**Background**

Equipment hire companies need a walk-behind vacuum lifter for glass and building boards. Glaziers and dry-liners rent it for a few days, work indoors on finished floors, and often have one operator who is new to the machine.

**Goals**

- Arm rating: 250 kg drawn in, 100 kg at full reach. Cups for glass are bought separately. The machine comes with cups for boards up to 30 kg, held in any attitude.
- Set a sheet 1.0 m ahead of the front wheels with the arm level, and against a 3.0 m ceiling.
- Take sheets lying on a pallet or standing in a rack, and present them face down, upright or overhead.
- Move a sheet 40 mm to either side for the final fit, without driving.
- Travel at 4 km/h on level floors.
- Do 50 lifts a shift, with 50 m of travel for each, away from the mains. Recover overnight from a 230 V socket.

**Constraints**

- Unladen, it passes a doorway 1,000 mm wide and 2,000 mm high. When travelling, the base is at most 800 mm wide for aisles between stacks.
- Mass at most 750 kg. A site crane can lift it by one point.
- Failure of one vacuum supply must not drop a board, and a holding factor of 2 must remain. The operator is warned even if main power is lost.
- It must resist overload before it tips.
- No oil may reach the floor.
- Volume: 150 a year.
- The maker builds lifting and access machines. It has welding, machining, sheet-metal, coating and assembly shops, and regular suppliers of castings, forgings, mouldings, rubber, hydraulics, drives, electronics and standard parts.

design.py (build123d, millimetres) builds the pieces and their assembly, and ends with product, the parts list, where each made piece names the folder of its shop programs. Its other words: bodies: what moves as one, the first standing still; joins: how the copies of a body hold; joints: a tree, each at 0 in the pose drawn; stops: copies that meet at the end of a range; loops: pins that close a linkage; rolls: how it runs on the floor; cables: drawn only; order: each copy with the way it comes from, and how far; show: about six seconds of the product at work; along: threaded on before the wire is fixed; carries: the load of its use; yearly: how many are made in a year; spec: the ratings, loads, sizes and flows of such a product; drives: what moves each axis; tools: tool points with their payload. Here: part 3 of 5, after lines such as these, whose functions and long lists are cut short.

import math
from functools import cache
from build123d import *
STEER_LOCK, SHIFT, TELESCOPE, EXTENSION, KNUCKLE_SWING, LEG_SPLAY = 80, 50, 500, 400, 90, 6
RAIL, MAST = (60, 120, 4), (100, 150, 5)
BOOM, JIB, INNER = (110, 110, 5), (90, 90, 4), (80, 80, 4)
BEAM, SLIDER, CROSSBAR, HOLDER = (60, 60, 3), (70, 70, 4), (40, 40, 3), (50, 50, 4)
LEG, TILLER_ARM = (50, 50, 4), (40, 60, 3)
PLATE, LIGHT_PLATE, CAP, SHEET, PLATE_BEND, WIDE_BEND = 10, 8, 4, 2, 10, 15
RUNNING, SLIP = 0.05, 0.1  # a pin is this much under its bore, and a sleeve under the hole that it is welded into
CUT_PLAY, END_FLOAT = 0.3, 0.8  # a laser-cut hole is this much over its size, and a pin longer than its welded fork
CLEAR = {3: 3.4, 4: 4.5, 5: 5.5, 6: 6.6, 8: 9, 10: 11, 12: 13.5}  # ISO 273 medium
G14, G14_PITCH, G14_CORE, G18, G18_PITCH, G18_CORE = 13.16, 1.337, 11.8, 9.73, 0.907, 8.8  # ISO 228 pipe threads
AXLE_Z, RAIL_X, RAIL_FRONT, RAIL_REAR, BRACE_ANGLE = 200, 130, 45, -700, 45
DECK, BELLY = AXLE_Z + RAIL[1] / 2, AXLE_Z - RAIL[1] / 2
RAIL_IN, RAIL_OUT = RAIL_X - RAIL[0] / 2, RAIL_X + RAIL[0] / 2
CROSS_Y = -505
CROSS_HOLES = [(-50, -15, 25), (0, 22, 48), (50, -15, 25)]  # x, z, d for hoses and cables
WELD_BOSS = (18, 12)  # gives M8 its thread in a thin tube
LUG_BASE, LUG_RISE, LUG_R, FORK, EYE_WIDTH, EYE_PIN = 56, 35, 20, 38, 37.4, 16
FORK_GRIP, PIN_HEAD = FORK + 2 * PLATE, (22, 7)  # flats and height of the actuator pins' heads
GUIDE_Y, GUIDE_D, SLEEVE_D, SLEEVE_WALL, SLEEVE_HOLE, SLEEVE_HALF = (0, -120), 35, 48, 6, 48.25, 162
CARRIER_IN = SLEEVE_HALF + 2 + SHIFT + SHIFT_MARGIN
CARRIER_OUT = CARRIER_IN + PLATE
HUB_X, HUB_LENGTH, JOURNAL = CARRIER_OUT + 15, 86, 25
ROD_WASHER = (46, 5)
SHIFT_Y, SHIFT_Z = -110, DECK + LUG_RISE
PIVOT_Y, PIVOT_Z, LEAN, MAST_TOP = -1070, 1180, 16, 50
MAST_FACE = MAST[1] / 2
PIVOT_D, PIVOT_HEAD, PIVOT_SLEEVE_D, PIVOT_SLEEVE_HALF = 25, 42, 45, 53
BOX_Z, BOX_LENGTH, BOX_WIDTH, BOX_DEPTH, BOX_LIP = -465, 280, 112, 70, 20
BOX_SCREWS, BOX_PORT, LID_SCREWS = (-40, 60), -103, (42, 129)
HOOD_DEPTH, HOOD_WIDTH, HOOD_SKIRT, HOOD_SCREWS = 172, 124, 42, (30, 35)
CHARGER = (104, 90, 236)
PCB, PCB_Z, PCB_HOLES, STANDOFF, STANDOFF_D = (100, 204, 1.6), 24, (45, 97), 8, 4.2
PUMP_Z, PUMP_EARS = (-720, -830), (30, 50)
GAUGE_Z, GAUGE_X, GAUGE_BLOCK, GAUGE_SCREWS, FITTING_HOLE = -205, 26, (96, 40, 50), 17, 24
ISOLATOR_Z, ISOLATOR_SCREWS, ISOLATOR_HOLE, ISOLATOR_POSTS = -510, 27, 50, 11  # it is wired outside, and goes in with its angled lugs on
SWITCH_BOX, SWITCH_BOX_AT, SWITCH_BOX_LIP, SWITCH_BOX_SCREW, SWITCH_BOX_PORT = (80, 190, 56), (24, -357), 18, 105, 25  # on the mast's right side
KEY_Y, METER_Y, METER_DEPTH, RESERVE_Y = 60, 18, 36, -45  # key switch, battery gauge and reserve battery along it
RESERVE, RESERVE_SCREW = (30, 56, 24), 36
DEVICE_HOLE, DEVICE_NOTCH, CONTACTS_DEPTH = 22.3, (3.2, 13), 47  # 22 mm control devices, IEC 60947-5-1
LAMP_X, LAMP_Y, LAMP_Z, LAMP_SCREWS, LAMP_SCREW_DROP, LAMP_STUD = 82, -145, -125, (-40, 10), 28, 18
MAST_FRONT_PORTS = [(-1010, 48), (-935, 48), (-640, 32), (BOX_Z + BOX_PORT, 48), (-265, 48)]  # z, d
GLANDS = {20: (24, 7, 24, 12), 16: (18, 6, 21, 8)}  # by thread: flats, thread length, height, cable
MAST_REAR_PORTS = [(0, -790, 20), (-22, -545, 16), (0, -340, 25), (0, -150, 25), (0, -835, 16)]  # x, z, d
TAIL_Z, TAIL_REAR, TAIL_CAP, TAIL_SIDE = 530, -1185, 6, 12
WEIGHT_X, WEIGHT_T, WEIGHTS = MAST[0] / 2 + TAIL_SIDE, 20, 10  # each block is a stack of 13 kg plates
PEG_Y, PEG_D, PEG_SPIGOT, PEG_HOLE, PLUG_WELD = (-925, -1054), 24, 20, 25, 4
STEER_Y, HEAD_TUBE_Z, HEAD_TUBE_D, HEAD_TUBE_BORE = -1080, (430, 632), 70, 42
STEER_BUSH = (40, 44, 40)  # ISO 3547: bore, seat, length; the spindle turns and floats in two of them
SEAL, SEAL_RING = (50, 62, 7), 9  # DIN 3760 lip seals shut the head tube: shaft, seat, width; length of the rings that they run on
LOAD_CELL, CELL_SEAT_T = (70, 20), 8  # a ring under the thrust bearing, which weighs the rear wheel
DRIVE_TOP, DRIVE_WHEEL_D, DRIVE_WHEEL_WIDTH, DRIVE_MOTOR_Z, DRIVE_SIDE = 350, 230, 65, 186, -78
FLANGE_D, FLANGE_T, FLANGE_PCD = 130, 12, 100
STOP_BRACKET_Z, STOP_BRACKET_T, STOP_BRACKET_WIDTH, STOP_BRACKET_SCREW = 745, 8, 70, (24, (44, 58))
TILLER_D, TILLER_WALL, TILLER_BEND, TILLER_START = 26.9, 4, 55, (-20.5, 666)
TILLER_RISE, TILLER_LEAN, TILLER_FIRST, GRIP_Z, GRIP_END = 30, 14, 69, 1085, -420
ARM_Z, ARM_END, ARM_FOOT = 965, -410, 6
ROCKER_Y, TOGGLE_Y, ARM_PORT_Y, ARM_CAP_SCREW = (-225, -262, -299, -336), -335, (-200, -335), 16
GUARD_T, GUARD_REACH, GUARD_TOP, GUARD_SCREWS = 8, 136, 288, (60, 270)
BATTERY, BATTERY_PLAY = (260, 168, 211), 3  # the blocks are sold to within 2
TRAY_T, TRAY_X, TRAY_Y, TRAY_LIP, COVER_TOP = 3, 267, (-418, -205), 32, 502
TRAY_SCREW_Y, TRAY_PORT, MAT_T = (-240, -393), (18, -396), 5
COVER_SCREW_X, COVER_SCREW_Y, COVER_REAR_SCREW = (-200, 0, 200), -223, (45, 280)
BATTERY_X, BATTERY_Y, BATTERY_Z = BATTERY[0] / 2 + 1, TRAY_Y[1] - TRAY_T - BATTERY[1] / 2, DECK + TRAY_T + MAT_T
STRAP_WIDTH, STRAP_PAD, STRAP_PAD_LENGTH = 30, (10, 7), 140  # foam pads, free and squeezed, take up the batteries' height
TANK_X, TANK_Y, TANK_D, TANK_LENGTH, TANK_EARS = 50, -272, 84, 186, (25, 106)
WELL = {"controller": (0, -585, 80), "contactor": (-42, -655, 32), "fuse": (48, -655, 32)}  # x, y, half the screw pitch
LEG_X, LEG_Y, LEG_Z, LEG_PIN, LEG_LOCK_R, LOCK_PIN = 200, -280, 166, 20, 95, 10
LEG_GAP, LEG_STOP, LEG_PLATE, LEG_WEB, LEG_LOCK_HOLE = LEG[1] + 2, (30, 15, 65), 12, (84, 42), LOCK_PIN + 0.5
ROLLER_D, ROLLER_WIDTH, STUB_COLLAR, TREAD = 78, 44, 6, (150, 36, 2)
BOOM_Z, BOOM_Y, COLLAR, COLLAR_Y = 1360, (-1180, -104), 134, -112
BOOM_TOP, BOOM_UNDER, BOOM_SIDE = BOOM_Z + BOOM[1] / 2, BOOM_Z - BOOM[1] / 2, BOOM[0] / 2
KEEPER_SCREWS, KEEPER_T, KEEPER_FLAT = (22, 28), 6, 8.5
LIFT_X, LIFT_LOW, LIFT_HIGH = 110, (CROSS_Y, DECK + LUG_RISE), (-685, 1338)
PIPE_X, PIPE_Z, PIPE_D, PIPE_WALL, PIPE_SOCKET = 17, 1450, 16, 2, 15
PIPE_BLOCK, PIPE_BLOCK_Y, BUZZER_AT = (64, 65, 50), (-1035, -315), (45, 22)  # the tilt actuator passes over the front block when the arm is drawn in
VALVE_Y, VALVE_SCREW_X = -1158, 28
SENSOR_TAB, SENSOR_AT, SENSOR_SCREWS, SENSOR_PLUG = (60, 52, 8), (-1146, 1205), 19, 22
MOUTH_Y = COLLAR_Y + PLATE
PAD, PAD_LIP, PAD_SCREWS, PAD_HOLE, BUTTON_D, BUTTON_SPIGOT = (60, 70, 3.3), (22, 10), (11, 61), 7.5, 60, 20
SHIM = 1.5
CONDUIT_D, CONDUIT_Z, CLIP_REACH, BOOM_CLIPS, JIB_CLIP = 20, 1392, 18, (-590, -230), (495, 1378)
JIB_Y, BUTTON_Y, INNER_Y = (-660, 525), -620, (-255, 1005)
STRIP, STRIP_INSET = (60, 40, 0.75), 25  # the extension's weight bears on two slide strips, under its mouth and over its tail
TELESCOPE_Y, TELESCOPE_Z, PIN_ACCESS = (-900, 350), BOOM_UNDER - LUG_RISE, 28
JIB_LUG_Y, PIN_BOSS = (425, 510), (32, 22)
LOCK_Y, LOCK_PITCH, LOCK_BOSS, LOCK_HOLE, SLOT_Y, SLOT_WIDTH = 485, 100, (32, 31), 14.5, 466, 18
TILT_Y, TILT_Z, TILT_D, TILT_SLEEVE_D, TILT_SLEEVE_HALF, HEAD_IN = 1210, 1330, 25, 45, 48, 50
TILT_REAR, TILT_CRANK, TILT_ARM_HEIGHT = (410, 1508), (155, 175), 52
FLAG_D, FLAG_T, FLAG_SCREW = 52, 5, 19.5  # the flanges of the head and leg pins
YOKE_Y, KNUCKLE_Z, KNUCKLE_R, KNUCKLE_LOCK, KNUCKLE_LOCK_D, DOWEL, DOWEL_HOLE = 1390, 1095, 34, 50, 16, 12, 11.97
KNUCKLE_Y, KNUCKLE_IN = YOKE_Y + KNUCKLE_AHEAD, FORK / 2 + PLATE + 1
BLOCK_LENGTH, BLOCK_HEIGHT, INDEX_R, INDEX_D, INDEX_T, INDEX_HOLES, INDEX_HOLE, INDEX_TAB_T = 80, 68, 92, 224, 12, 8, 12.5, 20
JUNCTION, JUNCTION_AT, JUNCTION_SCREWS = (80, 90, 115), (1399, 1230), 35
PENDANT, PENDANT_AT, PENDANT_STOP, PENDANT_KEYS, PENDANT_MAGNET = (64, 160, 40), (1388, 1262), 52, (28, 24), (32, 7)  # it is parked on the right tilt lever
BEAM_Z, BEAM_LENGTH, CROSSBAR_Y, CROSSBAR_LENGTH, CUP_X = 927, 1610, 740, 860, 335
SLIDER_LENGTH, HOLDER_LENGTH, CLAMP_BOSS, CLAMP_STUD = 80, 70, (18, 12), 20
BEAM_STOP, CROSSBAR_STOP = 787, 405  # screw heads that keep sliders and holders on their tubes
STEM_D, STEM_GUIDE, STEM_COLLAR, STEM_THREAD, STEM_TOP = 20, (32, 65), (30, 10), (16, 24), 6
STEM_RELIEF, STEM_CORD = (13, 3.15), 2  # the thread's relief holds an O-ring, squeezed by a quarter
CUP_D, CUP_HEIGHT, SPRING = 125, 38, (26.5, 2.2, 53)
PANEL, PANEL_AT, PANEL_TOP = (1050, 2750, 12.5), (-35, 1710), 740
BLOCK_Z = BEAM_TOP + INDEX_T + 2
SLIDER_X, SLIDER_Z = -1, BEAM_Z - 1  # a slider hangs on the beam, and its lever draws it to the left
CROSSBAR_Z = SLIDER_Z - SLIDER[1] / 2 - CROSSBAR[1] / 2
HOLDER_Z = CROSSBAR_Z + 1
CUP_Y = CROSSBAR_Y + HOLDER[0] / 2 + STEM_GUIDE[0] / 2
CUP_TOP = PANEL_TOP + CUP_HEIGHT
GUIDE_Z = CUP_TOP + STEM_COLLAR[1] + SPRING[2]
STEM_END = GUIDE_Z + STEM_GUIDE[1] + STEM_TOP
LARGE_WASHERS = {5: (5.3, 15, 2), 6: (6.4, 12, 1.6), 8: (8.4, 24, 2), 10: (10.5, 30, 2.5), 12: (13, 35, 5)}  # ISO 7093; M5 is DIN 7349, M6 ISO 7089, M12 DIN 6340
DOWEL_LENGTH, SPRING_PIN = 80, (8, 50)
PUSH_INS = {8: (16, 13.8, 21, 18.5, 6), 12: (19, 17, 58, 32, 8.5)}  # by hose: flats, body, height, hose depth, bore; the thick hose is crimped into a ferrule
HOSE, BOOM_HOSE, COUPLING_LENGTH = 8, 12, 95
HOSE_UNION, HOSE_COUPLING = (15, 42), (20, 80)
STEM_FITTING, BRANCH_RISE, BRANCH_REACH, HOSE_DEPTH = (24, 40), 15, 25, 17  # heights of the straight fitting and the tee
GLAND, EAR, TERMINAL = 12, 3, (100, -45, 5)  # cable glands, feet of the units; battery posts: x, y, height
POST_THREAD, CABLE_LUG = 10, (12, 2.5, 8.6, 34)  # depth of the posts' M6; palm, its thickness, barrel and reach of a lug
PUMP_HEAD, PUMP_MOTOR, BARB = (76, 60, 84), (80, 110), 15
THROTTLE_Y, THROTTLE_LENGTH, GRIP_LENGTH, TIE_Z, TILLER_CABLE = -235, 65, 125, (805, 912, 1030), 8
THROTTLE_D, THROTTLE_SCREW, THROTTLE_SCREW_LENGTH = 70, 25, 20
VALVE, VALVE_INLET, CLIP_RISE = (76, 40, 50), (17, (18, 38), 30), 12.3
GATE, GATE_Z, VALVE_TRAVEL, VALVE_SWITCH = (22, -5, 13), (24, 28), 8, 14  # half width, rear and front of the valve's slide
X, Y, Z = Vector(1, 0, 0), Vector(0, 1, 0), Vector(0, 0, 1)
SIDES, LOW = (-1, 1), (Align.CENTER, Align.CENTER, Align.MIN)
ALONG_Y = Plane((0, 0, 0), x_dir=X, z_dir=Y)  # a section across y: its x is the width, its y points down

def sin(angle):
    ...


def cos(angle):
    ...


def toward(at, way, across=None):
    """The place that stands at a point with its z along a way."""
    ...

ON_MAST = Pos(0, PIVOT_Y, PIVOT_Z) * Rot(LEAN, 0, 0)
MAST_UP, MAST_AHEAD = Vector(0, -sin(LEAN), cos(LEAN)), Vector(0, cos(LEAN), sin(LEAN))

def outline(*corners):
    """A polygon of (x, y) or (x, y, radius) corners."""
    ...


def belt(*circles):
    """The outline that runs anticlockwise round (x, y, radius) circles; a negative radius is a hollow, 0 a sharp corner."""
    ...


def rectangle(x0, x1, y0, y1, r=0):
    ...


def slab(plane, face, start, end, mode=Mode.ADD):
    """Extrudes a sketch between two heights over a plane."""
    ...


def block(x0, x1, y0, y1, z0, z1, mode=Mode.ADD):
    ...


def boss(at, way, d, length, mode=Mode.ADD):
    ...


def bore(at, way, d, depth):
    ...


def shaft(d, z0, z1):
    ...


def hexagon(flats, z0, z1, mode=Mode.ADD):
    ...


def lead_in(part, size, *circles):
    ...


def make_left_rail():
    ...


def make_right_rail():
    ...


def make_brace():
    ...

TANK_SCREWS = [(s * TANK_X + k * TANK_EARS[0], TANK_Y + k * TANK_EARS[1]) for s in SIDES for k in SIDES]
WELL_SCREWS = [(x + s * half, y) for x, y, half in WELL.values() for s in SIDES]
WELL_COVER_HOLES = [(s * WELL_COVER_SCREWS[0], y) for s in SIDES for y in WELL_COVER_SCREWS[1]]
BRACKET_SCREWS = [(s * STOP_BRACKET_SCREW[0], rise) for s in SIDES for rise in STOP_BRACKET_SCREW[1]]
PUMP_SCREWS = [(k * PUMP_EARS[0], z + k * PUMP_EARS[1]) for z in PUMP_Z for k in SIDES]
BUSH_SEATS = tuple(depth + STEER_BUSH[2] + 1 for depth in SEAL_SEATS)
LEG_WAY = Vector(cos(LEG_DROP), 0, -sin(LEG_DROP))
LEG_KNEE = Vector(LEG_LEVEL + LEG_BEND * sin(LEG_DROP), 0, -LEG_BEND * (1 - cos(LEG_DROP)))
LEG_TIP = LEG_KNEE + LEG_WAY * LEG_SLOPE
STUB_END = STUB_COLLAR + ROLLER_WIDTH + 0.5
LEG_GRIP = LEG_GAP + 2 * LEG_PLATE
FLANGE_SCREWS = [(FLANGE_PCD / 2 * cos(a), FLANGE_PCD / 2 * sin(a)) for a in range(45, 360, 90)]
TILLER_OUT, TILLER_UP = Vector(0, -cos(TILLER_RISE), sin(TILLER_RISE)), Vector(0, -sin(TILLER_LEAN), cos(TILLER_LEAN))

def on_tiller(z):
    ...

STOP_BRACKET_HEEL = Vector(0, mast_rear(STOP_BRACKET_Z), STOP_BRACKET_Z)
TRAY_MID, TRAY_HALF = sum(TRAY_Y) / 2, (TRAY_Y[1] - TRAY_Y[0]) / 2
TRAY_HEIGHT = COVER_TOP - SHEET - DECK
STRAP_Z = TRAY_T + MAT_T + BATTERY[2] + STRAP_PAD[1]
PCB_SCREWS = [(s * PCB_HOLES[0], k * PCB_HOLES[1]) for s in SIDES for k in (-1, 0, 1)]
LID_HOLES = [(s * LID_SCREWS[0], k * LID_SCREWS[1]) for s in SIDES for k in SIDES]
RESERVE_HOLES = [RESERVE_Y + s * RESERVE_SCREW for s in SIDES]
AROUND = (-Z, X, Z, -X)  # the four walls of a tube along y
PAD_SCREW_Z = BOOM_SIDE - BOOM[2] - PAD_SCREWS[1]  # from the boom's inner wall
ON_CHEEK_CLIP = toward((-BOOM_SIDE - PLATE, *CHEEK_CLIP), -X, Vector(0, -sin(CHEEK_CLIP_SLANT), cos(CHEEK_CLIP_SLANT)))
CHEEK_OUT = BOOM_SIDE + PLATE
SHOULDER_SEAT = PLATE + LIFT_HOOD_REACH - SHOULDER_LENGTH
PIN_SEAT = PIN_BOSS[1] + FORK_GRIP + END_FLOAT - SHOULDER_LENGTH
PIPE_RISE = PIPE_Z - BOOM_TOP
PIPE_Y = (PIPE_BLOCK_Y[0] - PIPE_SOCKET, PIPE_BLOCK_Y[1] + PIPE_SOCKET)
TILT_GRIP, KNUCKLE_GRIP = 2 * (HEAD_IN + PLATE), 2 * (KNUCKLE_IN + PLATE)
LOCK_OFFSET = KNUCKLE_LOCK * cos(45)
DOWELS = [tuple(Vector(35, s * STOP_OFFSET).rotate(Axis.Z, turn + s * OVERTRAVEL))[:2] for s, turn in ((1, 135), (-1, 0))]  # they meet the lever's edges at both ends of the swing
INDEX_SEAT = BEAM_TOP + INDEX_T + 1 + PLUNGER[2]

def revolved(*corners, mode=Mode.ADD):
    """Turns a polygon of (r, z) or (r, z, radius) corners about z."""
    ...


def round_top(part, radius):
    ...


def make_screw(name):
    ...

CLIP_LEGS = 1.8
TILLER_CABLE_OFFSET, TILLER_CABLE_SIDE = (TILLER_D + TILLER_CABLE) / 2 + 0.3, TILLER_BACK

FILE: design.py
def well_unit(name, wide, high, posts, rows=(0,)):
    """A unit on a foot with two screw holes, with its terminal posts on top."""
    half = WELL[name][2]
    with BuildPart() as unit:
        slab(Plane.XY, rectangle(8 - half, half - 8, -wide / 2, wide / 2, 4), 0, high)
        slab(Plane.XY, rectangle(-half - 7, half + 7, -wide / 2, wide / 2, 4), 0, EAR)
        for x in posts:
            for y in rows:
                boss((x, y, high), Z, 12, POST)
        for s in SIDES:
            bore((s * half, 0, 0), Z, CLEAR[5], EAR)
    return unit.part


POST, CONTROLLER_HIGH, CONTACTOR_HIGH, FUSE_HIGH = 12, 46, 58, 30
FUSE_ROWS = (-18, 0, 18)  # main, alarm and live feed


def make_traction_controller():
    return well_unit("controller", 76, CONTROLLER_HIGH, (-54, -18, 18, 54))


def make_contactor():
    return well_unit("contactor", 40, CONTACTOR_HIGH, (-13, 13))


def make_main_fuse():
    return well_unit("fuse", 56, FUSE_HIGH, (-15, 15), rows=FUSE_ROWS)


def make_isolator():
    half = ISOLATOR_SCREWS + 7
    with BuildPart() as switch:
        shaft(56, 0, 20)
        round_top(switch, 4)
        slab(Plane.XY, rectangle(-half, half, -half, half, 6), 0, EAR)
        slab(Plane.XY, rectangle(-24, 24, -6, 6, 5), 20, 36)
        shaft(ISOLATOR_HOLE - 4, -24, 0)
        block(-1, 1, -18, 18, -24 - POST, -24)  # rib between the posts
        for s in SIDES:
            boss((s * ISOLATOR_POSTS, 0, -24), -Z, 8, POST)
            bore((s * ISOLATOR_SCREWS, s * ISOLATOR_SCREWS, 0), Z, CLEAR[5], EAR)
    return switch.part


def charger_side(inset):
    """Its front is bowed."""
    _, deep, long = CHARGER
    with BuildSketch(mode=Mode.PRIVATE) as sketch:
        with BuildLine():
            bow = ThreePointArc((deep - inset - 18, -long / 2), (deep - inset, 0), (deep - inset - 18, long / 2))
            Polyline(bow @ 1, (0, long / 2), (0, -long / 2), bow @ 0)
        make_face()
        fillet(sketch.vertices().group_by(Axis.X)[-1], 16)
    return sketch.face()


def make_charger():
    wide, deep, long = CHARGER
    with BuildPart() as charger:
        slab(Plane.YZ, charger_side(0), -wide / 2, wide / 2)
        fillet(charger.edges().filter_by(Plane.YZ).filter_by(lambda e: e.center().Y > 1), 6)
        block(-wide / 2, wide / 2, 0, SHEET, -LID_SCREWS[1] - 7, LID_SCREWS[1] + 7)
        for x in range(-32, 33, 16):
            slab(Plane.YZ, (rectangle(0, deep + 1, -70, 70) - charger_side(3)).faces()[0], x - 2, x + 2, Mode.SUBTRACT)  # cooling ribs
        block(-12, 12, 22, 40, -long / 2, 15 - long / 2, Mode.SUBTRACT)  # IEC 60320 C18 inlet
        for x, z in LID_HOLES:
            bore((x, 0, z), Y, CLEAR[4], SHEET)
    return charger.part


def make_warning_lamp():
    with BuildPart() as lamp:
        shaft(26, 0, 130)
        round_top(lamp, 5)
        shaft(28, 0, 26)
        shaft(10, -LAMP_STUD, 0)
    return lamp.part


def make_buzzer():
    with BuildPart() as buzzer:
        shaft(40, 0, 26)
        round_top(buzzer, 5)
        bore((0, 0, 26), -Z, 8, 6)
        shaft(6, -10, 0)
    return buzzer.part


def make_angle_sensor():
    with BuildPart() as sensor:
        slab(Plane.XY, rectangle(-20, 20, -14, 14, 3), 0, 28)
        round_top(sensor, 2)
        slab(Plane.XY, rectangle(-20, 20, -SENSOR_SCREWS - 6, SENSOR_SCREWS + 6, 4), 0, EAR)
        boss((12, -14, 18), -Y, 12, SENSOR_PLUG)
        for s in SIDES:
            bore((0, s * SENSOR_SCREWS, 0), Z, CLEAR[4], EAR)
    return sensor.part


def make_load_cell():
    d, high = LOAD_CELL
    with BuildPart() as cell:
        shaft(d, 1, high - 1)
        lead_in(cell, 1, (d, 1), (d, high - 1))
        shaft(SEAL[0], 0, high)  # the load passes through these two rims
        boss((0, 0, high / 2), Y, 10, d / 2 + GLAND)
        bore((0, 0, 0), Z, STEER_BUSH[0] + SLIP, high)
    return cell.part


def make_pendant_case():
    wide, long, deep = PENDANT
    with BuildPart() as case:
        slab(Plane.XY, rectangle(-wide / 2, wide / 2, -long / 2, long / 2, 12), 0, deep)
        round_top(case, 5)
        with Locations((0, -long / 6, deep)):
            with GridLocations(*PENDANT_KEYS, 2, 4):
                Cylinder(8, 3, align=LOW)  # a pair of keys for each axis
        boss((0, PENDANT_STOP, deep), Z, 18, 15)
        boss((0, long / 2, deep / 2), Y, 16, GLAND)
        bore((0, 0, 0), Z, PENDANT_MAGNET[0] + SLIP, PENDANT_MAGNET[1])
    return case.part


def make_pendant_magnet():
    with BuildPart() as magnet:
        shaft(PENDANT_MAGNET[0], 0, PENDANT_MAGNET[1])
    return magnet.part


def make_pendant_stop():
    with BuildPart() as head:
        shaft(36, 0, 16)
        round_top(head, 8)
        bore((0, 0, 0), Z, 18, 6)
    return head.part


def make_junction_box():
    deep, wide, high = JUNCTION
    with BuildPart() as box:
        slab(Plane.XY, rectangle(-wide / 2, wide / 2, -high / 2, high / 2, 8), 0, deep)
        round_top(box, 4)
        slab(Plane.XY, rectangle(-wide / 2 - 1, wide / 2 + 1, -high / 2 - 1, high / 2 + 1, 9), deep - 22, deep - 18)  # rim of the lid
        for s in SIDES:
            bore((0, s * JUNCTION_SCREWS, 0), Z, CLEAR[6], EAR)
            bore((0, s * JUNCTION_SCREWS, EAR), Z, 13, deep)
        with Locations((0, 0, deep)):
            with GridLocations(wide - 20, high - 20, 2, 2):
                Cylinder(4, 1.5, align=LOW)  # screws of the lid
    return box.part


def make_throttle_housing():
    with BuildPart() as housing:
        shaft(THROTTLE_D, 0, THROTTLE_LENGTH)
        fillet(housing.edges().filter_by(GeomType.CIRCLE), 14)
        slab(Plane.XY, rectangle(-24, 24, 0, 46, 10), 10, THROTTLE_LENGTH - 12)  # reversing switch
        Hole(TILLER_D / 2 + 0.05)
        bore((0, 0, THROTTLE_LENGTH - 14), Z, 35.2, 14)
        bore((0, 0, THROTTLE_LENGTH - 14), Z, 44.2, 6.2)  # the grip's collar turns here
        bore((0, 0, THROTTLE_SCREW), -X, 6, THROTTLE_D / 2)
    return housing.part


def make_throttle_grip():
    with BuildPart() as grip:
        shaft(37, 0.2, GRIP_LENGTH)
        round_top(grip, 7)
        shaft(46, 0.2, 7)
        for z in range(16, GRIP_LENGTH - 12, 8):
            shaft(38.5, z, z + 4)  # ribs
        bore((0, 0, GRIP_LENGTH), -Z, 16, 1)  # end plug
        shaft(35, -13.9, 0.2)
        shaft(44, -13.9, -7.9)
        bore((0, 0, -14), Z, TILLER_D + 0.3, GRIP_LENGTH + 10)
    return grip.part


def make_throttle_screw():
    with BuildPart() as screw:
        shaft(6, -THROTTLE_SCREW_LENGTH, 0)
        lead_in(screw, 0.8, (6, -THROTTLE_SCREW_LENGTH))
        hexagon(3, -3, 0, Mode.SUBTRACT)
    return screw.part


def make_stop_button_body():
    with BuildPart() as body:
        shaft(29.5, 0, 11)
        round_top(body, 1.2)
        shaft(22, -13, 0)
    return body.part


def make_stop_button_head():
    with BuildPart() as head:
        shaft(40, 20, 39)
        round_top(head, 9.5)
        shaft(18, 11, 20)
    return head.part


def make_stop_button_nut():
    with BuildPart() as nut:
        shaft(29, -SHEET - 6, -SHEET)
        Hole(11)
    return nut.part


def make_stop_button_contacts():
    with BuildPart() as contacts:
        slab(Plane.XY, rectangle(-14.75, 14.75, -14.75, 14.75, 2), -19, -13)
        for s in SIDES:
            block(s * 0.15, s * 9.85, -19, 19, -CONTACTS_DEPTH, -19)
            for k in SIDES:
                block(s * 2.75, s * 7.25, k * 13, k * 19, -41.25, -36.75, Mode.SUBTRACT)  # the wire goes in here
                bore((s * 5, k * 14, -CONTACTS_DEPTH), Z, 6.5, 1)
    return contacts.part


def make_key_switch():
    with BuildPart() as switch:
        shaft(30, 0, 9)
        round_top(switch, 1.5)
        shaft(22, -13, 0)
        block(-1.5, 1.5, 10, DEVICE_NOTCH[1] - 0.3, -1.6, 0)  # keeps it from turning
        block(-1.55, 1.55, 9.4, 12, -13, -9, Mode.SUBTRACT)  # and this its contacts
        shaft(19, 9, 10.5)
        block(-1, 1, -4, 4, 10.5, 22)  # the key
        slab(Plane.YZ, rectangle(-12, 12, 22, 42, 7), -1, 1)
        bore((-1, 0, 37), X, 5, 2)
    return switch.part


def make_key_switch_contacts():
    """Their carrier is clamped on the switch's barrel."""
    with BuildPart() as contacts:
        add(make_stop_button_contacts())
        slab(Plane.XY, rectangle(-14.75, 14.75, -14.75, 14.75, 2), -13, -9)
        bore((0, 0, -13), Z, 22, 4)
        block(-1.5, 1.5, 9.5, 12, -13, -9)  # clocks it
    return contacts.part


def make_battery_gauge():
    with BuildPart() as gauge:
        shaft(29, 0, 14)
        round_top(gauge, 1.5)
        block(-10, 10, -5, 5, 13.5, 14, Mode.SUBTRACT)  # window
        shaft(22, -13, 0)
        shaft(20, -METER_DEPTH, -13)
    return gauge.part


def make_reserve_battery():
    (wide, long, deep), ear = RESERVE, RESERVE_SCREW + 5
    with BuildPart() as holder:
        slab(Plane.XY, rectangle(-wide / 2, wide / 2, -long / 2, long / 2, 2), -deep, EAR + 2)
        round_top(holder, 1)
        block(-5, 5, long / 2 - 4, long / 2 - 2, EAR, EAR + 2, Mode.SUBTRACT)  # a nail opens its lid here
        slab(Plane.XY, rectangle(-wide / 2 - 3, wide / 2 + 3, -ear, ear, 5), 0, EAR)
        for s in SIDES:
            bore((0, s * RESERVE_SCREW, 0), Z, CLEAR[4], EAR)
    return holder.part


@cache
def make_rocker_switch():
    with BuildPart() as switch:
        shaft(23, 0, 2)
        round_top(switch, 1)
        slab(Plane.YZ, outline((-7, 2), (7, 2), (7, 5), (0, 3), (-7, 2.5)), -4.5, 4.5)
        shaft(19.7, -14, 0)
        for s in SIDES:
            slab(Plane.XZ, outline((s * 9, -TILLER_ARM[2]), (s * 10.5, -TILLER_ARM[2]), (s * 9.6, -13), (s * 9, -13)), -2.5, 2.5)  # sprung wings
        for y in (-5.5, 0, 5.5):
            block(-2.4, 2.4, y - 0.4, y + 0.4, -22, -14)
    return switch.part


def make_toggle_switch():
    with BuildPart() as switch:
        block(-6.6, 6.6, -3.95, 3.95, -9.7, 0)
        shaft(6, 0, 9)
        shaft(2.6, 9, 19.5)
        for x in (-4.7, 0, 4.7):
            block(x - 0.4, x + 0.4, -1, 1, -13.9, -9.7)
    return switch.part


def make_toggle_boot():
    with BuildPart() as boot:
        revolved((0, 0), (8, 0), (8, 5), (3.5, 12), (3, 24, 2), (0, 24))
        bore((0, 0, 0), Z, 6, 8)
        bore((0, 0, 0), Z, 3, 19)
    return boot.part


# ---------------------------------------------------------------- vacuum units

def pipe_stud(d, length, flats, high):
    shaft(d, -length, 0)
    hexagon(flats, 0, high)


PUMP_PORT_Y = EAR + PUMP_HEAD[1] / 2


@cache
def make_pump_head():
    """Diaphragm head with filter and check valve; the barbs lie on opposite sides."""
    wide, deep, high = PUMP_HEAD
    ear = Vector(PUMP_EARS[0], 0, PUMP_EARS[1])
    with BuildPart() as head:
        slab(ALONG_Y, rectangle(-wide / 2, wide / 2, -high / 2, high / 2, 10), 0, EAR + deep)
        boss((-wide / 2 - BARB, PUMP_PORT_Y, 0), X, HOSE, wide + 2 * BARB)
        bore((-wide / 2 - BARB, PUMP_PORT_Y, 0), X, 5, wide + 2 * BARB)
        for s in SIDES:
            slab(ALONG_Y, belt((s * (ear.X - 4), -s * 30, 8), (s * ear.X, -s * ear.Z, 8)), 0, EAR)
            bore(ear * s, Y, CLEAR[5], EAR)
    return head.part


@cache
def make_pump_motor():
    with BuildPart() as motor:
        boss((0, EAR + PUMP_HEAD[1], 0), Y, *PUMP_MOTOR)
        fillet(motor.faces().sort_by(Axis.Y)[-1].edges(), 14)
    return motor.part


TANK_RISE = EAR + TANK_D / 2


@cache
def make_tank():
    half, r, wall = TANK_LENGTH / 2, TANK_D / 2, 3
    shell = outline((2.5, -half - BARB), (HOSE / 2, -half - BARB), (HOSE / 2, -half), (r, -half, 24), (r, half, 24), (0, half),
                    (0, half - wall), (r - wall, half - wall, 21), (r - wall, wall - half, 21), (2.5, wall - half))
    with BuildPart() as tank:
        revolve(Pos(0, 0, TANK_RISE) * shell, Axis((0, 0, TANK_RISE), Y))
        for s in SIDES:
            block(-10, 10, s * 42, s * 64, 0, EAR + 2)
            slab(Plane.XY, belt((0, s * 55, 16), (s * TANK_EARS[0], s * TANK_EARS[1], 8)), 0, EAR - 0.5)
            boss((s * TANK_EARS[0], s * TANK_EARS[1], 0), Z, 14, EAR)
            bore((s * TANK_EARS[0], s * TANK_EARS[1], 0), Z, CLEAR[5], EAR)
    return tank.part


GAUGE_DIAL_Z, GAUGE_SPINDLE = 30.5, 2


@cache
def make_gauge_case():
    with BuildPart() as case:
        shaft(49, 8, GAUGE_DIAL_Z + 5)
        fillet(case.edges().filter_by(GeomType.CIRCLE), 1.5)
        bore((0, 0, GAUGE_DIAL_Z), Z, 44, 5)
        shaft(GAUGE_SPINDLE, GAUGE_DIAL_Z, GAUGE_DIAL_Z + 2)
        block(-7, 7, -7, 7, 0, 8)
        shaft(G14, -11, 0)
        shaft(5, -13, -11)
        bore((0, 0, -13), Z, 2.5, 13)
    return case.part


@cache
def make_gauge_dial():
    with BuildPart() as dial:
        with BuildSketch(Plane.XY.offset(GAUGE_DIAL_Z)):
            Circle(21.9)
            Circle(GAUGE_SPINDLE, mode=Mode.SUBTRACT)
            with PolarLocations(18, 11, -45, 270, endpoint=True):
                Rectangle(3, 0.6, mode=Mode.SUBTRACT)
        extrude(amount=0.5)
    return dial.part


@cache
def make_gauge_pointer():
    with BuildPart() as pointer:
        slab(Plane.XY, belt((0, 0, 2.4), (-17 * sin(40), 17 * cos(40), 0.3)), GAUGE_DIAL_Z + 0.5, GAUGE_DIAL_Z + 2)
        bore((0, 0, GAUGE_DIAL_Z), Z, GAUGE_SPINDLE, 2)
    return pointer.part


SWITCH_LENGTH = 78


@cache
def make_vacuum_switch():
    with BuildPart() as switch:
        shaft(38, 20, SWITCH_LENGTH)
        round_top(switch, 9)
        shaft(16, 0, 20)
        pipe_stud(G14, 9, 19, 8)
        bore((0, 0, -9), Z, 4, 20)
    return switch.part


@cache
def make_push_in(hose):
    flats, body, high, depth, passage = PUSH_INS[hose]
    with BuildPart() as fitting:
        shaft(body, 0, high)
        lead_in(fitting, 1, (body, high))
        pipe_stud(G14, 7, flats, 5.5)
        if hose == BOOM_HOSE:
            hexagon(flats, 9, high - depth - 3)  # swivel nut
        Hole(passage / 2)
        bore((0, 0, high), -Z, hose + 0.2, depth)
    return fitting.part

def make_stem_fitting(branch):
    """A straight push-in fitting, or with a branch toward x a run tee."""
    with BuildPart() as fitting:
        pipe_stud(G18, 6, 13, 5)
        shaft(15, 5, STEM_FITTING[branch])
        if branch:
            boss(Z * BRANCH_RISE, X, 15, BRANCH_REACH)
            bore(Z * BRANCH_RISE, X, 5.6, BRANCH_REACH)
            bore(Z * BRANCH_RISE + X * BRANCH_REACH, -X, HOSE + 0.2, HOSE_DEPTH)
        lead_in(fitting, 1, (15, STEM_FITTING[branch]))
        Hole(2.5)
        bore((0, 0, STEM_FITTING[branch]), -Z, HOSE + 0.2, HOSE_DEPTH)
    return fitting.part


@cache
def make_quick_coupling():
    with BuildPart() as coupling:
        shaft(23, 14, 52)
        lead_in(coupling, 2, (23, 14), (23, 52))
        shaft(15, 0, COUPLING_LENGTH)
        pipe_stud(G14, 9, 19, 10)
        hexagon(17, 62, 72)
        Hole(3)
        bore((0, 0, COUPLING_LENGTH), -Z, HOSE + 0.2, 18)
    return coupling.part


def make_hose_union():
    d, length = HOSE_UNION
    with BuildPart() as union:
        shaft(d, 3, length - 3)
        lead_in(union, 1, (d, 3), (d, length - 3))
        shaft(d - 3, 0, length)  # release rings
        Hole((HOSE + 0.2) / 2)
    return union.part


def make_hose_coupling():
    d, length = HOSE_COUPLING
    with BuildPart() as coupling:
        shaft(d, 20, 54)
        lead_in(coupling, 1.5, (d, 20), (d, 54))
        shaft(13, 0, length)
        for z in (2, length - 12):
            hexagon(14, z, z + 10)  # hose nuts
        Hole((HOSE + 0.2) / 2)
    return coupling.part


VALVE_SLANT, VALVE_SPINDLE_Z, VALVE_INLET_LENGTH = Vector(-cos(VALVE_INLET[2]), 0, -sin(VALVE_INLET[2])), 40, 36
VALVE_INLETS = [Vector(s * PIPE_X, -VALVE[1] / 2 - back, VALVE_INLET[0]) for s, back in zip(SIDES, VALVE_INLET[1])]


def make_release_valve():
    """Two 3/2 ways on one slide; its stubs plug into the rear pipe block's fittings."""
    wide, long, high = VALVE
    stub = PIPE_BLOCK_Y[0] - PIPE_BLOCK[1] - PUSH_INS[HOSE][2] + PUSH_INS[HOSE][3] - VALVE_Y
    with BuildPart() as valve:
        slab(Plane.XY, rectangle(-wide / 2, wide / 2, -long / 2, long / 2, 4), 0, high)
        boss((0, -long / 2, VALVE_SPINDLE_Z), -Y, 14, 30)
        bore((0, 0, VALVE_SPINDLE_Z), -Y, 8.06, long / 2 + 30)
        block(-GATE[0] - 0.03, GATE[0] + 0.03, GATE[1] - VALVE_TRAVEL, GATE[2], GATE_Z[0] - 0.03, GATE_Z[1] + 0.03, Mode.SUBTRACT)
        block(-4.5, 4.5, GATE[1] - VALVE_TRAVEL, 4, GATE_Z[1], VALVE_SPINDLE_Z + 4.5, Mode.SUBTRACT)
        bore((0, long / 2, sum(GATE_Z) / 2), -Y, 4, long / 2)  # vent
        block(-7, 7, long / 2, long / 2 + VALVE_SWITCH, VALVE_SPINDLE_Z - 6, high)  # position switch
        for s, inlet in zip(SIDES, VALVE_INLETS):
            boss((s * PIPE_X, 0, PIPE_RISE), Y, HOSE, stub)
            boss(inlet - Y * 8, Y, 16, 8 - inlet.Y)
            boss(inlet, VALVE_SLANT, 17, VALVE_INLET_LENGTH)
            bore(inlet, VALVE_SLANT, 8, VALVE_INLET_LENGTH)
            bore(inlet + VALVE_SLANT * 12, VALVE_SLANT, BOOM_HOSE + 0.2, VALVE_INLET_LENGTH)
            bore(inlet - Y * 3, Y, 7, 6 - inlet.Y)
            bore((inlet.X, 0, inlet.Z), Z, 5, PIPE_RISE - inlet.Z)
            bore((s * PIPE_X, -3, PIPE_RISE), Y, 6, stub + 3)
            bore((s * VALVE_SCREW_X, 0, 0), Z, CLEAR[5], high)
    return valve.part


def make_release_knob():
    """Pulled back, its slide shuts off the pumps and lets air into the cups."""
    half, rear, front = GATE
    with BuildPart() as knob:
        with Locations((0, -VALVE[1] / 2 - 52, VALVE_SPINDLE_Z)):
            Sphere(13)
        boss((0, 0, VALVE_SPINDLE_Z), -Y, 8, VALVE[1] / 2 + 52)
        block(-half, half, rear, front, *GATE_Z)
        block(-4.2, 4.2, rear, 3, GATE_Z[1], VALVE_SPINDLE_Z + 4.2)
        for s in SIDES:
            bore((s * PIPE_X, 0, GATE_Z[0]), Z, 5, GATE_Z[1] - GATE_Z[0])
            block(s * PIPE_X - 2.5, s * PIPE_X + 2.5, VALVE_TRAVEL - 2.5, front, sum(GATE_Z) / 2, GATE_Z[1], Mode.SUBTRACT)
    return knob.part


CUP_LIP = 9


@cache
def make_cup_plate():
    r = CUP_D / 2
    with BuildPart() as plate:
        revolved((0, CUP_LIP), (r - 3, CUP_LIP), (r - 3, CUP_LIP + 5, 2), (17, CUP_LIP + 13, 8), (16, CUP_HEIGHT, 1), (0, CUP_HEIGHT))
        bore((0, 0, CUP_HEIGHT), -Z, STEM_THREAD[0], STEM_THREAD[1] + 2)
        Hole(4)
    return plate.part


@cache
def make_cup_seal():
    r = CUP_D / 2
    with BuildPart() as seal:
        revolved((r - 12, 0), (r, 0), (r, 2), (r - 4, CUP_LIP), (r - 18, CUP_LIP))
    return seal.part


def make_plasterboard():
    with BuildPart() as board:
        Box(*PANEL, align=(Align.CENTER, Align.CENTER, Align.MAX))
    return board.part


# ---------------------------------------------------------------- places

FACING_X, FACING_Y, FACING_REAR = Plane.YZ.location, ALONG_Y.location, Plane.XZ.location
STEERING, ON_BOOM, TRAY, ARM = Pos(0, STEER_Y, 0), Pos(0, 0, BOOM_Z), Pos(0, TRAY_MID, DECK), Pos(0, STEER_Y, ARM_Z)
BOX, GAUGES, LAMP = ON_MAST * Pos(0, MAST_FACE, BOX_Z), ON_MAST * Pos(0, -MAST_FACE - GAUGE_BLOCK[1] / 2, GAUGE_Z), ON_MAST * Pos(MAST[0] / 2, 0, LAMP_Z)
HOOD, RELAYS = BOX * Pos(0, 0, BOX_LENGTH / 2), BOX * toward((0, STANDOFF, PCB_Z), Y, -X)
ISOLATOR, STOP_BRACKET = ON_MAST * Pos(MAST[0] / 2, 0, ISOLATOR_Z) * FACING_X, Pos(STOP_BRACKET_HEEL)
SWITCHES = ON_MAST * Pos(MAST[0] / 2, *SWITCH_BOX_AT) * FACING_X
KEY, METER, RESERVE_SEAT = (SWITCHES * Pos(0, y, SWITCH_BOX[2]) for y in (KEY_Y, METER_Y, RESERVE_Y))
STOP_BUTTON, THROTTLE = ARM * Pos(0, ARM_END - 2 * SHEET, 0) * FACING_REAR, STEERING * toward((0, THROTTLE_Y, GRIP_Z), -Y, -X)
PIVOT, TILT, KNUCKLE = Vector(0, PIVOT_Y, PIVOT_Z), Vector(0, TILT_Y, TILT_Z), Vector(0, KNUCKLE_Y, KNUCKLE_Z)
KNUCKLE_LOCK_AT = KNUCKLE + Vector(KNUCKLE_GRIP / 2, -LOCK_OFFSET, LOCK_OFFSET)
FRONT_BLOCK, REAR_BLOCK = Pos(0, PIPE_BLOCK_Y[1], BOOM_TOP), Pos(0, PIPE_BLOCK_Y[0], BOOM_TOP) * Rot(0, 0, 180)
RELEASE, TAB = Pos(0, VALVE_Y, BOOM_TOP), Pos(CHEEK_OUT, *SENSOR_AT)
SENSOR = TAB * Pos(SENSOR_TAB[0] / 2 + 4, 0, SENSOR_TAB[2])
JUNCTION_BOX, PENDANT_SEAT = toward((-FORK_GRIP / 2, *JUNCTION_AT), -X, -Y), toward((FORK_GRIP / 2, *PENDANT_AT), X, Y)
WELL_UNITS = {name: Pos(x, y, BELLY) for name, (x, y, _) in WELL.items()}


def actuator(rear, front, motor_side):
    """The places of an actuator's case and rod between its two pins."""
    way = Vector(front) - Vector(rear)
    across = motor_side.cross(way).normalized()
    return toward(rear, way, across), toward(front, way, across)


LIFTS = [actuator((s * LIFT_X, *LIFT_LOW), (s * LIFT_X, *LIFT_HIGH), -Y) for s in SIDES]
SHIFTER = actuator((RAIL_X, SHIFT_Y, SHIFT_Z), (LUG_RISE - CARRIER_IN, SHIFT_Y, SHIFT_Z), Z)
PUSHER = actuator((0, TELESCOPE_Y[0], TELESCOPE_Z), (0, TELESCOPE_Y[1], TELESCOPE_Z), -Z)
TILTER = actuator((0, *TILT_REAR), TILT + Vector(0, *TILT_CRANK), Z)


def fork(pin, rise, along):
    """Two lugs, which stand toward rise and hold a pin that lies along."""
    return [toward(pin - rise * LUG_RISE + along * offset, along, rise.cross(along)) for offset in (-FORK_GRIP / 2, FORK / 2)]


def pair(inside, t, y, z):
    """Two upright plates, left and right of a gap."""
    return [Pos(-inside - t, y, z), Pos(inside, y, z)]


def both_ends(middle, along, half):
    return [toward(Vector(middle) + along * s * half, along * s) for s in SIDES]


def lifted(places, by):
    return [at * Pos(0, 0, by) for at in places]


def pinned(middle, along, grip):
    """A headed pin's place: it goes in toward along."""
    return toward(Vector(middle) - along * grip / 2, along)


LEGS = [Pos(s * LEG_X, LEG_Y, LEG_Z) * Rot(0, 0, 90 - s * (90 - LEG_SPLAY)) for s in SIDES]
STUBS = [leg * toward(LEG_TIP, LEG_WAY) for leg in LEGS]
HUBS = both_ends((0, 0, AXLE_Z), X, HUB_X)
PEGS = [at for y in PEG_Y for at in both_ends((0, y, TAIL_Z), X, WEIGHT_X)]
HEAD_TUBE_ENDS = [STEERING * toward((0, 0, z), Z * s) for s, z in zip(SIDES, HEAD_TUBE_Z)]
PUMPS = [ON_MAST * Pos(0, MAST_FACE, z) for z in PUMP_Z]
DIALS = [GAUGES * Pos(s * GAUGE_X, -GAUGE_BLOCK[1] / 2, 0) * FACING_REAR for s in SIDES]
ACTUATOR_PINS = [pinned(at.position, along, FORK_GRIP) for at, along in (
    (LIFTS[0][0], -X), (LIFTS[1][0], X), (SHIFTER[0], Y), (SHIFTER[1], Y), (PUSHER[1], X), (TILTER[0], X), (TILTER[1], X))]
TELESCOPE_BOSS = toward(PUSHER[0].position - X * (FORK_GRIP / 2 + PIN_BOSS[1]), X)
EXTENSION_BOSS = toward((0, SLOT_Y, BOOM_Z - JIB[1] / 2), -Z)
LEG_PINS = [toward(leg.position - Z * LEG_GRIP / 2, Z, Y) for leg in LEGS]
HEAD_PINS = toward(TILT + X * TILT_GRIP / 2, -X, -Z), toward(KNUCKLE + X * KNUCKLE_GRIP / 2, -X, -Z)
P_CLIPS = [toward((-BOOM_SIDE, y, CONDUIT_Z), -X, -Z) for y in BOOM_CLIPS] + [ON_CHEEK_CLIP, toward((-JIB[0] / 2, *JIB_CLIP), -X, -Z)]
MOUTH = [ON_BOOM * toward(out * (BOOM_SIDE - BOOM[2]) + Y * MOUTH_Y, -out, out.cross(Y)) for out in AROUND]
PAD_SEATS = [at * toward((s * PAD_SCREWS[0], SHIM + PAD_LIP[1], PAD_SCREW_Z), Y) for at in MOUTH for s in SIDES]
JIB_TAIL = [ON_BOOM * toward(out * (JIB[0] / 2) + Y * BUTTON_Y, out) for out in AROUND]
BATTERY_POSTS = [Pos(s * (BATTERY_X + k * TERMINAL[0]), BATTERY_Y + TERMINAL[1], BATTERY_Z + BATTERY[2] + TERMINAL[2]) * Rot(0, 0, -90 - s * turn) for s in SIDES for k, turn in ((-1, 0), (1, 30))]
PLUNGERS = [toward((JIB[0] / 2 + LOCK_BOSS[1], LOCK_Y, BOOM_Z), X), Pos(INDEX_R, YOKE_Y, INDEX_SEAT)]
CORNERS = [(s, k) for k in SIDES for s in SIDES]  # near left, near right, far left, far right
SLIDERS = [toward((SLIDER_X, YOKE_Y + k * CROSSBAR_Y, SLIDER_Z), -X, Z) for k in SIDES]  # their levers stand at the side, and pass the tilt motor when the cups face up
HOLDERS = [Pos(s * CUP_X, YOKE_Y + k * CROSSBAR_Y, HOLDER_Z) * Rot(0, 0, 90) for s, k in CORNERS]
CLAMP_AXES = [toward((0, at.position.Y, SLIDER_Z), -X, Z) * Pos(0, 0, BEAM[0] / 2) for at in SLIDERS] + [Pos(at.position.X, at.position.Y, CROSSBAR_Z + CROSSBAR[1] / 2) for at in HOLDERS]
MAST_PORTS = [(ON_MAST * toward((0, MAST_FACE, z), Y), d) for z, d in MAST_FRONT_PORTS] + [(ON_MAST * toward((x, -MAST_FACE, z), -Y), d) for x, z, d in MAST_REAR_PORTS] + [(SWITCHES, SWITCH_BOX_PORT)]
UNION, COUPLER = toward((10, 392, 992), (-9, 10, -1)), toward((-155, 568, 1155), (-5, 10, 5))  # in the red hose and the dark one
CUPS = [Pos(s * CUP_X, YOKE_Y + k * CUP_Y, 0) for s, k in CORNERS]

PLACES = {  # of the pieces that have several copies; left comes before right
    "Brace": [Pos(s * RAIL_X, RAIL_REAR, AXLE_Z) * Rot(0, 0, -s * BRACE_ANGLE) * Rot(0, 90 - s * 90, 0) for s in SIDES],
    "Rail cap": [Pos(s * RAIL_X, RAIL_FRONT, AXLE_Z) * FACING_Y for s in SIDES],
    "Guide sleeve": [toward((0, y, AXLE_Z), X) for y in GUIDE_Y],
    "Lug": [*fork(LIFTS[0][0].position, Z, X), *fork(LIFTS[1][0].position, Z, X), *fork(SHIFTER[0].position, Z, Y), *fork(SHIFTER[1].position, X, Y),
            *fork(PUSHER[0].position, -Z, X), *fork(TILTER[0].position, Y, X)],
    "Tail side": pair(MAST[0] / 2, TAIL_SIDE, STEER_Y, TAIL_Z),
    "Peg": PEGS,
    "Upper leg plate": [Pos(s * LEG_X, LEG_Y, LEG_Z + (LEG_GAP + LEG_PLATE) / 2) * Rot(0, 90 - s * 90, 0) * Pos(0, 0, -LEG_PLATE / 2) for s in SIDES],
    "Lower leg plate": [Pos(s * LEG_X, LEG_Y, LEG_Z - (LEG_GAP + LEG_PLATE) / 2) * Rot(0, 90 - s * 90, 0) * Pos(0, 0, -LEG_PLATE / 2) for s in SIDES],
    "Leg stop": [leg * toward((LEG_STOP[2], s * LEG[0] / 2, 0), Y * s, X) for s, leg in zip(SIDES, LEGS)] + [toward((s * RAIL_OUT, LEG_Y - LEG_STOP[2], LEG_Z), X * s, Y) for s in SIDES],
    "Leg web": [Pos(s * (RAIL_OUT + LEG_WEB[0] / 2), LEG_Y + LEG_WEB[1], LEG_Z) * FACING_Y for s in SIDES],
    "Weld boss": [Pos(s * RAIL_X, y, DECK - WELD_BOSS[1]) for s in SIDES for y in TRAY_SCREW_Y],
    "Counterweight": [Pos(s * (WEIGHT_X + (n + 0.5) * WEIGHT_T) - WEIGHT_T / 2, STEER_Y, TAIL_Z) * FACING_X for n in range(WEIGHTS) for s in SIDES],
    "Peg washer": lifted(PEGS, WEIGHTS * WEIGHT_T),
    "Peg screw": lifted(PEGS, WEIGHTS * WEIGHT_T + LARGE_WASHERS[12][2]),
    "Carrier end": pair(CARRIER_IN, PLATE, 0, AXLE_Z),
    "Bush 35": [at for y in GUIDE_Y for at in both_ends((0, y, AXLE_Z), X, SLEEVE_HALF)] + both_ends((0, YOKE_Y, BLOCK_Z + BLOCK_HEIGHT / 2), Z, BLOCK_HEIGHT / 2),
    "Circlip 35": both_ends((0, GUIDE_Y[0], AXLE_Z), X, CARRIER_OUT + END_FLOAT),
    "Rod washer": both_ends((0, GUIDE_Y[1], AXLE_Z), X, CARRIER_OUT),
    "Rod screw": both_ends((0, GUIDE_Y[1], AXLE_Z), X, CARRIER_OUT + ROD_WASHER[1]),
    "Wheel bearings": HUBS, "Wheel rim": HUBS, "Tyre": HUBS,
    "Hub washer": lifted(HUBS, HUB_LENGTH) + lifted(STUBS, STUB_END),
    "Hub screw": lifted(HUBS, HUB_LENGTH + LARGE_WASHERS[10][2]),
    "Leg": LEGS,
    "Roller stub": STUBS,
    "Roller": lifted(STUBS, STUB_COLLAR + 0.25),
    "Roller screw": lifted(STUBS, STUB_END + LARGE_WASHERS[10][2]),
    "Tread": [leg * toward(LEG_KNEE, Y.cross(-LEG_WAY), LEG_WAY) * Pos(TREAD[0] / 2 + 5, 0, LEG[1] / 2) for leg in LEGS],
    "Leg pin": LEG_PINS,
    "Leg lock pin": [leg * Pos(LEG_LOCK_R, 0, LEG_GRIP / 2) * Rot(0, 0, 90) for leg in LEGS],
    "Steering bush": [end * Pos(0, 0, -depth) for end, depth in zip(HEAD_TUBE_ENDS, BUSH_SEATS)],
    "Lip seal": [end * toward((0, 0, 0), -Z) for end in HEAD_TUBE_ENDS],
    "Flange screw": [STEERING * Pos(x, y, DRIVE_TOP + FLANGE_T) for x, y in FLANGE_SCREWS],
    "Guard screw": [STEERING * toward((DRIVE_SIDE - GUARD_T, s * GUARD_SCREWS[0], GUARD_SCREWS[1]), -X) for s in SIDES],
    "Bracket screw": [STOP_BRACKET * toward(MAST_UP * up + X * x - MAST_AHEAD * STOP_BRACKET_T, -MAST_AHEAD) for x, up in BRACKET_SCREWS],
    "Cap screw": both_ends((0, STEER_Y + ARM_END + ARM_CAP_SCREW, ARM_Z), X, TILLER_ARM[0] / 2 + SHEET),
    "Rocker switch": [ARM * toward((TILLER_ARM[0] / 2, y, 0), X, Y) for y in ROCKER_Y],
    "Cable tie": [STEERING * toward(on_tiller(z), TILLER_UP, TILLER_CABLE_SIDE) for z in TIE_Z],
    "Tank": [Pos(s * TANK_X, TANK_Y, BELLY) for s in SIDES],
    "Floor screw": [Pos(x, y, BELLY + EAR) for x, y in TANK_SCREWS + WELL_SCREWS],
    "Well screw": [Pos(x, y, DECK + SHEET) for x, y in WELL_COVER_HOLES],
    "Battery": [Pos(s * BATTERY_X, BATTERY_Y, BATTERY_Z) for s in SIDES],
    "Cable lug": BATTERY_POSTS,
    "Post washer": lifted(BATTERY_POSTS, CABLE_LUG[1]),
    "Post screw": lifted(BATTERY_POSTS, CABLE_LUG[1] + LARGE_WASHERS[6][2]),
    "Strap pad": [Pos(s * RAIL_X, BATTERY_Y, DECK + STRAP_Z - STRAP_PAD[0]) for s in SIDES],
    "Battery strap": [TRAY * Pos(s * RAIL_X, 0, 0) for s in SIDES],
    "Tray screw": [Pos(s * RAIL_X, y, DECK + TRAY_T + under) for y, under in zip(TRAY_SCREW_Y, (0, SHEET)) for s in SIDES],
    "Tray grommet": [Pos(s * TRAY_PORT[0], TRAY_PORT[1], DECK + TRAY_T) for s in SIDES],
    "Arm grommet": [ARM * toward((0, y, s * TILLER_ARM[1] / 2), Z * s) for y, s in zip(ARM_PORT_Y, (1, -1))],
    **{f"Mast grommet {d}": [at for at, hole in MAST_PORTS if hole == d] for d in (25, 32, 48)},
    **{f"Gland {d}": [at for at, hole in MAST_PORTS if hole == d] for d in GLANDS},
    **{f"Chassis grommet {d}": [at for x, z, hole in CROSS_HOLES if hole == d for at in both_ends((x, CROSS_Y, AXLE_Z + z), Y, RAIL[0] / 2)] for d in (25, 48)},
    "Cover screw": [Pos(x, COVER_SCREW_Y, COVER_TOP) for x in COVER_SCREW_X] + [toward((s * COVER_REAR_SCREW[0], TRAY_Y[0] - SHEET, COVER_REAR_SCREW[1]), -Y) for s in SIDES],
    "Tray nut": [toward((x, COVER_SCREW_Y, DECK + TRAY_HEIGHT - TRAY_T), -Z) for x in COVER_SCREW_X] + [toward((s * COVER_REAR_SCREW[0], TRAY_Y[0] + TRAY_T, COVER_REAR_SCREW[1]), Y) for s in SIDES],
    "Box nut": [BOX * toward((x, BOX_DEPTH - 2 * SHEET, z), -Y) for x, z in LID_HOLES] + [HOOD * toward((s * HOOD_SCREWS[0], HOOD_SCREWS[1], -SHEET), -Z) for s in SIDES],
    "Reserve nut": [SWITCHES * toward((0, y, SWITCH_BOX[2] - SHEET), -Z) for y in RESERVE_HOLES],
    "Reserve screw": [SWITCHES * Pos(0, y, SWITCH_BOX[2] + EAR) for y in RESERVE_HOLES],
    "Switch box screw": [SWITCHES * Pos(0, s * SWITCH_BOX_SCREW, SHEET) for s in SIDES],
    "Standoff": [RELAYS * Pos(x, y, -STANDOFF) for x, y in PCB_SCREWS],
    "Board screw": [RELAYS * Pos(x, y, PCB[2]) for x, y in PCB_SCREWS],
    "Mast screw": [BOX * toward((0, SHEET, z), Y) for z in BOX_SCREWS] + [ON_MAST * toward((x, MAST_FACE + EAR, z), Y) for x, z in PUMP_SCREWS],
    "Lamp screw": [LAMP * toward((CAP, y, -LAMP_SCREW_DROP), X) for y in LAMP_SCREWS],
    "Lid screw": [BOX * toward((x, BOX_DEPTH + SHEET, z), Y) for x, z in LID_HOLES],
    "Hood screw": [HOOD * Pos(s * HOOD_SCREWS[0], HOOD_SCREWS[1], SHEET) for s in SIDES],
    "Isolator screw": [ISOLATOR * Pos(s * ISOLATOR_SCREWS, s * ISOLATOR_SCREWS, EAR) for s in SIDES],
    "Pump head": PUMPS, "Pump motor": PUMPS,
    "Gauge block screw": [GAUGES * toward((0, -GAUGE_BLOCK[1] / 2, s * GAUGE_SCREWS), -Y) for s in SIDES],
    "Gauge case": DIALS, "Gauge dial": DIALS, "Gauge pointer": DIALS,
    "Vacuum switch": [GAUGES * toward((s * GAUGE_X, 0, -GAUGE_BLOCK[2] / 2), -Z) for s in SIDES],
    "Fitting 12": [GAUGES * Pos(s * GAUGE_X, 0, GAUGE_BLOCK[2] / 2) for s in SIDES],
    "Fitting 8": [GAUGES * toward((s * GAUGE_X, GAUGE_BLOCK[1] / 2, 0), Y) for s in SIDES] + [REAR_BLOCK * toward((-s * PIPE_X, PIPE_BLOCK[1], PIPE_RISE), Y) for s in SIDES],
    "Keeper screw": [toward(PIVOT + Vector(CHEEK_OUT + KEEPER_T, s * KEEPER_SCREWS[0], KEEPER_SCREWS[1]), X) for s in SIDES],
    "Lift boss": both_ends((0, *LIFT_HIGH), X, BOOM_SIDE),
    "Lift hood": [Pos(s * CHEEK_OUT, *LIFT_HIGH) * Rot(0, 0, 90 - s * 90) for s in SIDES],
    "Shoulder screw": both_ends((0, *LIFT_HIGH), X, BOOM_SIDE + SHOULDER_SEAT) + lifted([TELESCOPE_BOSS], PIN_SEAT),
    "Lift housing": [case for case, _ in LIFTS], "Lift tube": [case for case, _ in LIFTS], "Lift wiper": [case for case, _ in LIFTS],
    "Lift rod": [rod for _, rod in LIFTS],
    "Actuator pin": ACTUATOR_PINS,
    "Pin washer": lifted(ACTUATOR_PINS, FORK_GRIP + END_FLOAT),
    "Pin screw": lifted(ACTUATOR_PINS, FORK_GRIP + END_FLOAT + LARGE_WASHERS[8][2]),
    "Vacuum pipe": [toward((s * PIPE_X, PIPE_Y[0], PIPE_Z), Y) for s in SIDES],
    "Quick coupling": [FRONT_BLOCK * toward((s * PIPE_X, PIPE_BLOCK[1], PIPE_RISE), Y) for s in SIDES],
    "Valve screw": [RELEASE * Pos(s * VALVE_SCREW_X, 0, VALVE[2]) for s in SIDES],
    "Sensor screw": [SENSOR * Pos(0, s * SENSOR_SCREWS, EAR) for s in SIDES],
    "Mouth pad": MOUTH, "Mouth shim": MOUTH,
    "Pad washer": PAD_SEATS,
    "Pad screw": lifted(PAD_SEATS, LARGE_WASHERS[5][2]),
    "Tail shim": JIB_TAIL,
    "Tail pad": lifted(JIB_TAIL, SHIM),
    "Slide strip": [ON_BOOM * Pos(0, JIB_Y[1] - STRIP_INSET, JIB[2] - JIB[1] / 2), ON_BOOM * Pos(0, INNER_Y[0] + STRIP_INSET, INNER[1] / 2)],
    "P-clip": P_CLIPS,
    "Clip screw": [at * Pos(CLIP_REACH, 0, CLIP_LEGS) for at in P_CLIPS],
    "Jib lug": pair(FORK / 2, PLATE, TELESCOPE_Y[1], TELESCOPE_Z),
    "Plunger body": PLUNGERS, "Plunger pin": PLUNGERS,
    "Head cheek": pair(HEAD_IN, PLATE, TILT_Y, TILT_Z),
    "Tilt arm": pair(INNER[0] / 2, LIGHT_PLATE, *TILT_REAR),
    "Tilt lever": pair(FORK / 2, PLATE, TILT_Y, TILT_Z),
    "Bush 25": both_ends(TILT, X, TILT_SLEEVE_HALF) + both_ends(PIVOT, X, PIVOT_SLEEVE_HALF),
    "Circlip 25": [at * Pos(0, 0, grip + END_FLOAT) for at, grip in zip(HEAD_PINS, (TILT_GRIP, KNUCKLE_GRIP))],
    "Flag screw": [at * toward((FLAG_SCREW, 0, -FLAG_T), -Z) for at in (*HEAD_PINS, *LEG_PINS)],
    "Junction screw": [JUNCTION_BOX * Pos(0, s * JUNCTION_SCREWS, EAR) for s in SIDES],
    "Knuckle plate": pair(KNUCKLE_IN, PLATE, KNUCKLE_Y, KNUCKLE_Z),
    "Dowel": [pinned(KNUCKLE + Vector(0, y, z), X, DOWEL_LENGTH) for y, z in DOWELS],
    "Beam slider": SLIDERS,
    "Crossbar": [Pos(0, YOKE_Y + k * CROSSBAR_Y, CROSSBAR_Z) for k in SIDES],
    "Cup holder": HOLDERS,
    "Clamp boss": lifted(SLIDERS, SLIDER[1] / 2) + lifted(HOLDERS, HOLDER[1] / 2),
    "Clamping lever": [at * Pos(0, 0, CLAMP_STUD) * Rot(0, 0, turn) for at, turn in zip(CLAMP_AXES, (45, 0, 0, 90, -45, -45))],
    "Stop screw": [toward((BEAM[0] / 2, YOKE_Y + k * BEAM_STOP, BEAM_Z), X) for k in SIDES] + [Pos(s * CROSSBAR_STOP, YOKE_Y + k * CROSSBAR_Y, CROSSBAR_Z + CROSSBAR[1] / 2) for s, k in CORNERS],
    "Beam plug": [toward((0, YOKE_Y + k * BEAM_LENGTH / 2, BEAM_Z), Y * k, X) for k in SIDES],
    "Crossbar plug": [toward((s * CROSSBAR_LENGTH / 2, YOKE_Y + k * CROSSBAR_Y, CROSSBAR_Z), X * s, Y) for s, k in CORNERS],
    "Stem guide": lifted(CUPS, GUIDE_Z),
    "Cup stem": lifted(CUPS, CUP_TOP),
    "Stem seal": lifted(CUPS, CUP_TOP - STEM_RELIEF[1] / 2),
    "Stem spring": lifted(CUPS, CUP_TOP + STEM_COLLAR[1]),
    "Circlip 20": lifted(LEG_PINS, LEG_GRIP + END_FLOAT) + lifted(CUPS, STEM_END - STEM_TOP),
    "Stem fitting": lifted(CUPS[2:], STEM_END),
    "Stem tee": lifted([CUPS[0], CUPS[1] * Rot(0, 0, 180)], STEM_END),
    "Cup plate": lifted(CUPS, PANEL_TOP), "Cup seal": lifted(CUPS, PANEL_TOP),
}

SCREWS = {  # all go in with medium thread locker; socket screws are 10.9 or 12.9, hexagon bolts 8.8
    "Peg screw": "ISO4017 M12x25", "Hub screw": "ISO4017 M10x20", "Rod screw": "ISO7380 M10x20", "Roller screw": "ISO7380 M10x20", "Flange screw": "ISO4762 M10x25",
    "Guard screw": "ISO7380 M8x20", "Hub bolt": "ISO4017 M8x16", "Bracket screw": "ISO4762 M5x16", "Steering stop": "ISO4017 M12x40",
    "Cap screw": "ISO7380 M3x6", "Floor screw": "ISO7380 M5x8", "Well screw": "ISO7380 M4x6", "Tray screw": "ISO7380 M8x16", "Cover screw": "ISO7380 M5x8",
    "Board screw": "ISO7380 M3x6", "Mast screw": "ISO7380 M5x8", "Lamp screw": "ISO7380 M5x10", "Lid screw": "ISO7380 M4x10", "Hood screw": "ISO7380 M4x8",
    "Isolator screw": "ISO7380 M5x8", "Gauge block screw": "ISO4762 M5x45", "Keeper screw": "ISO4017 M8x16", "Valve screw": "ISO4762 M5x55",
    "Sensor screw": "ISO4762 M4x10", "Pad screw": "ISO4762 M5x20", "Clip screw": "ISO7380 M4x6", "Switch box screw": "ISO7380 M5x8", "Reserve screw": "ISO7380 M4x8",
    "Junction screw": "ISO4762 M6x12", "Flag screw": "ISO4762 M6x12", "Pin screw": "ISO7380 M8x12", "Post screw": "ISO4017 M6x12", "Stop screw": "ISO4762 M5x8",
}


def all_of(name, piece):
    return [at * piece for at in PLACES[name]]


def screws(name):
    return all_of(name, make_screw(SCREWS[name]))


if __name__ == "__main__":
    assembly = Compound(children=[
        Pos(-RAIL_X, 0, AXLE_Z) * make_left_rail(),  # Left rail-1
        Pos(RAIL_X, 0, AXLE_Z) * make_right_rail(),  # Right rail-1
        *all_of("Brace", make_brace()),  # Brace
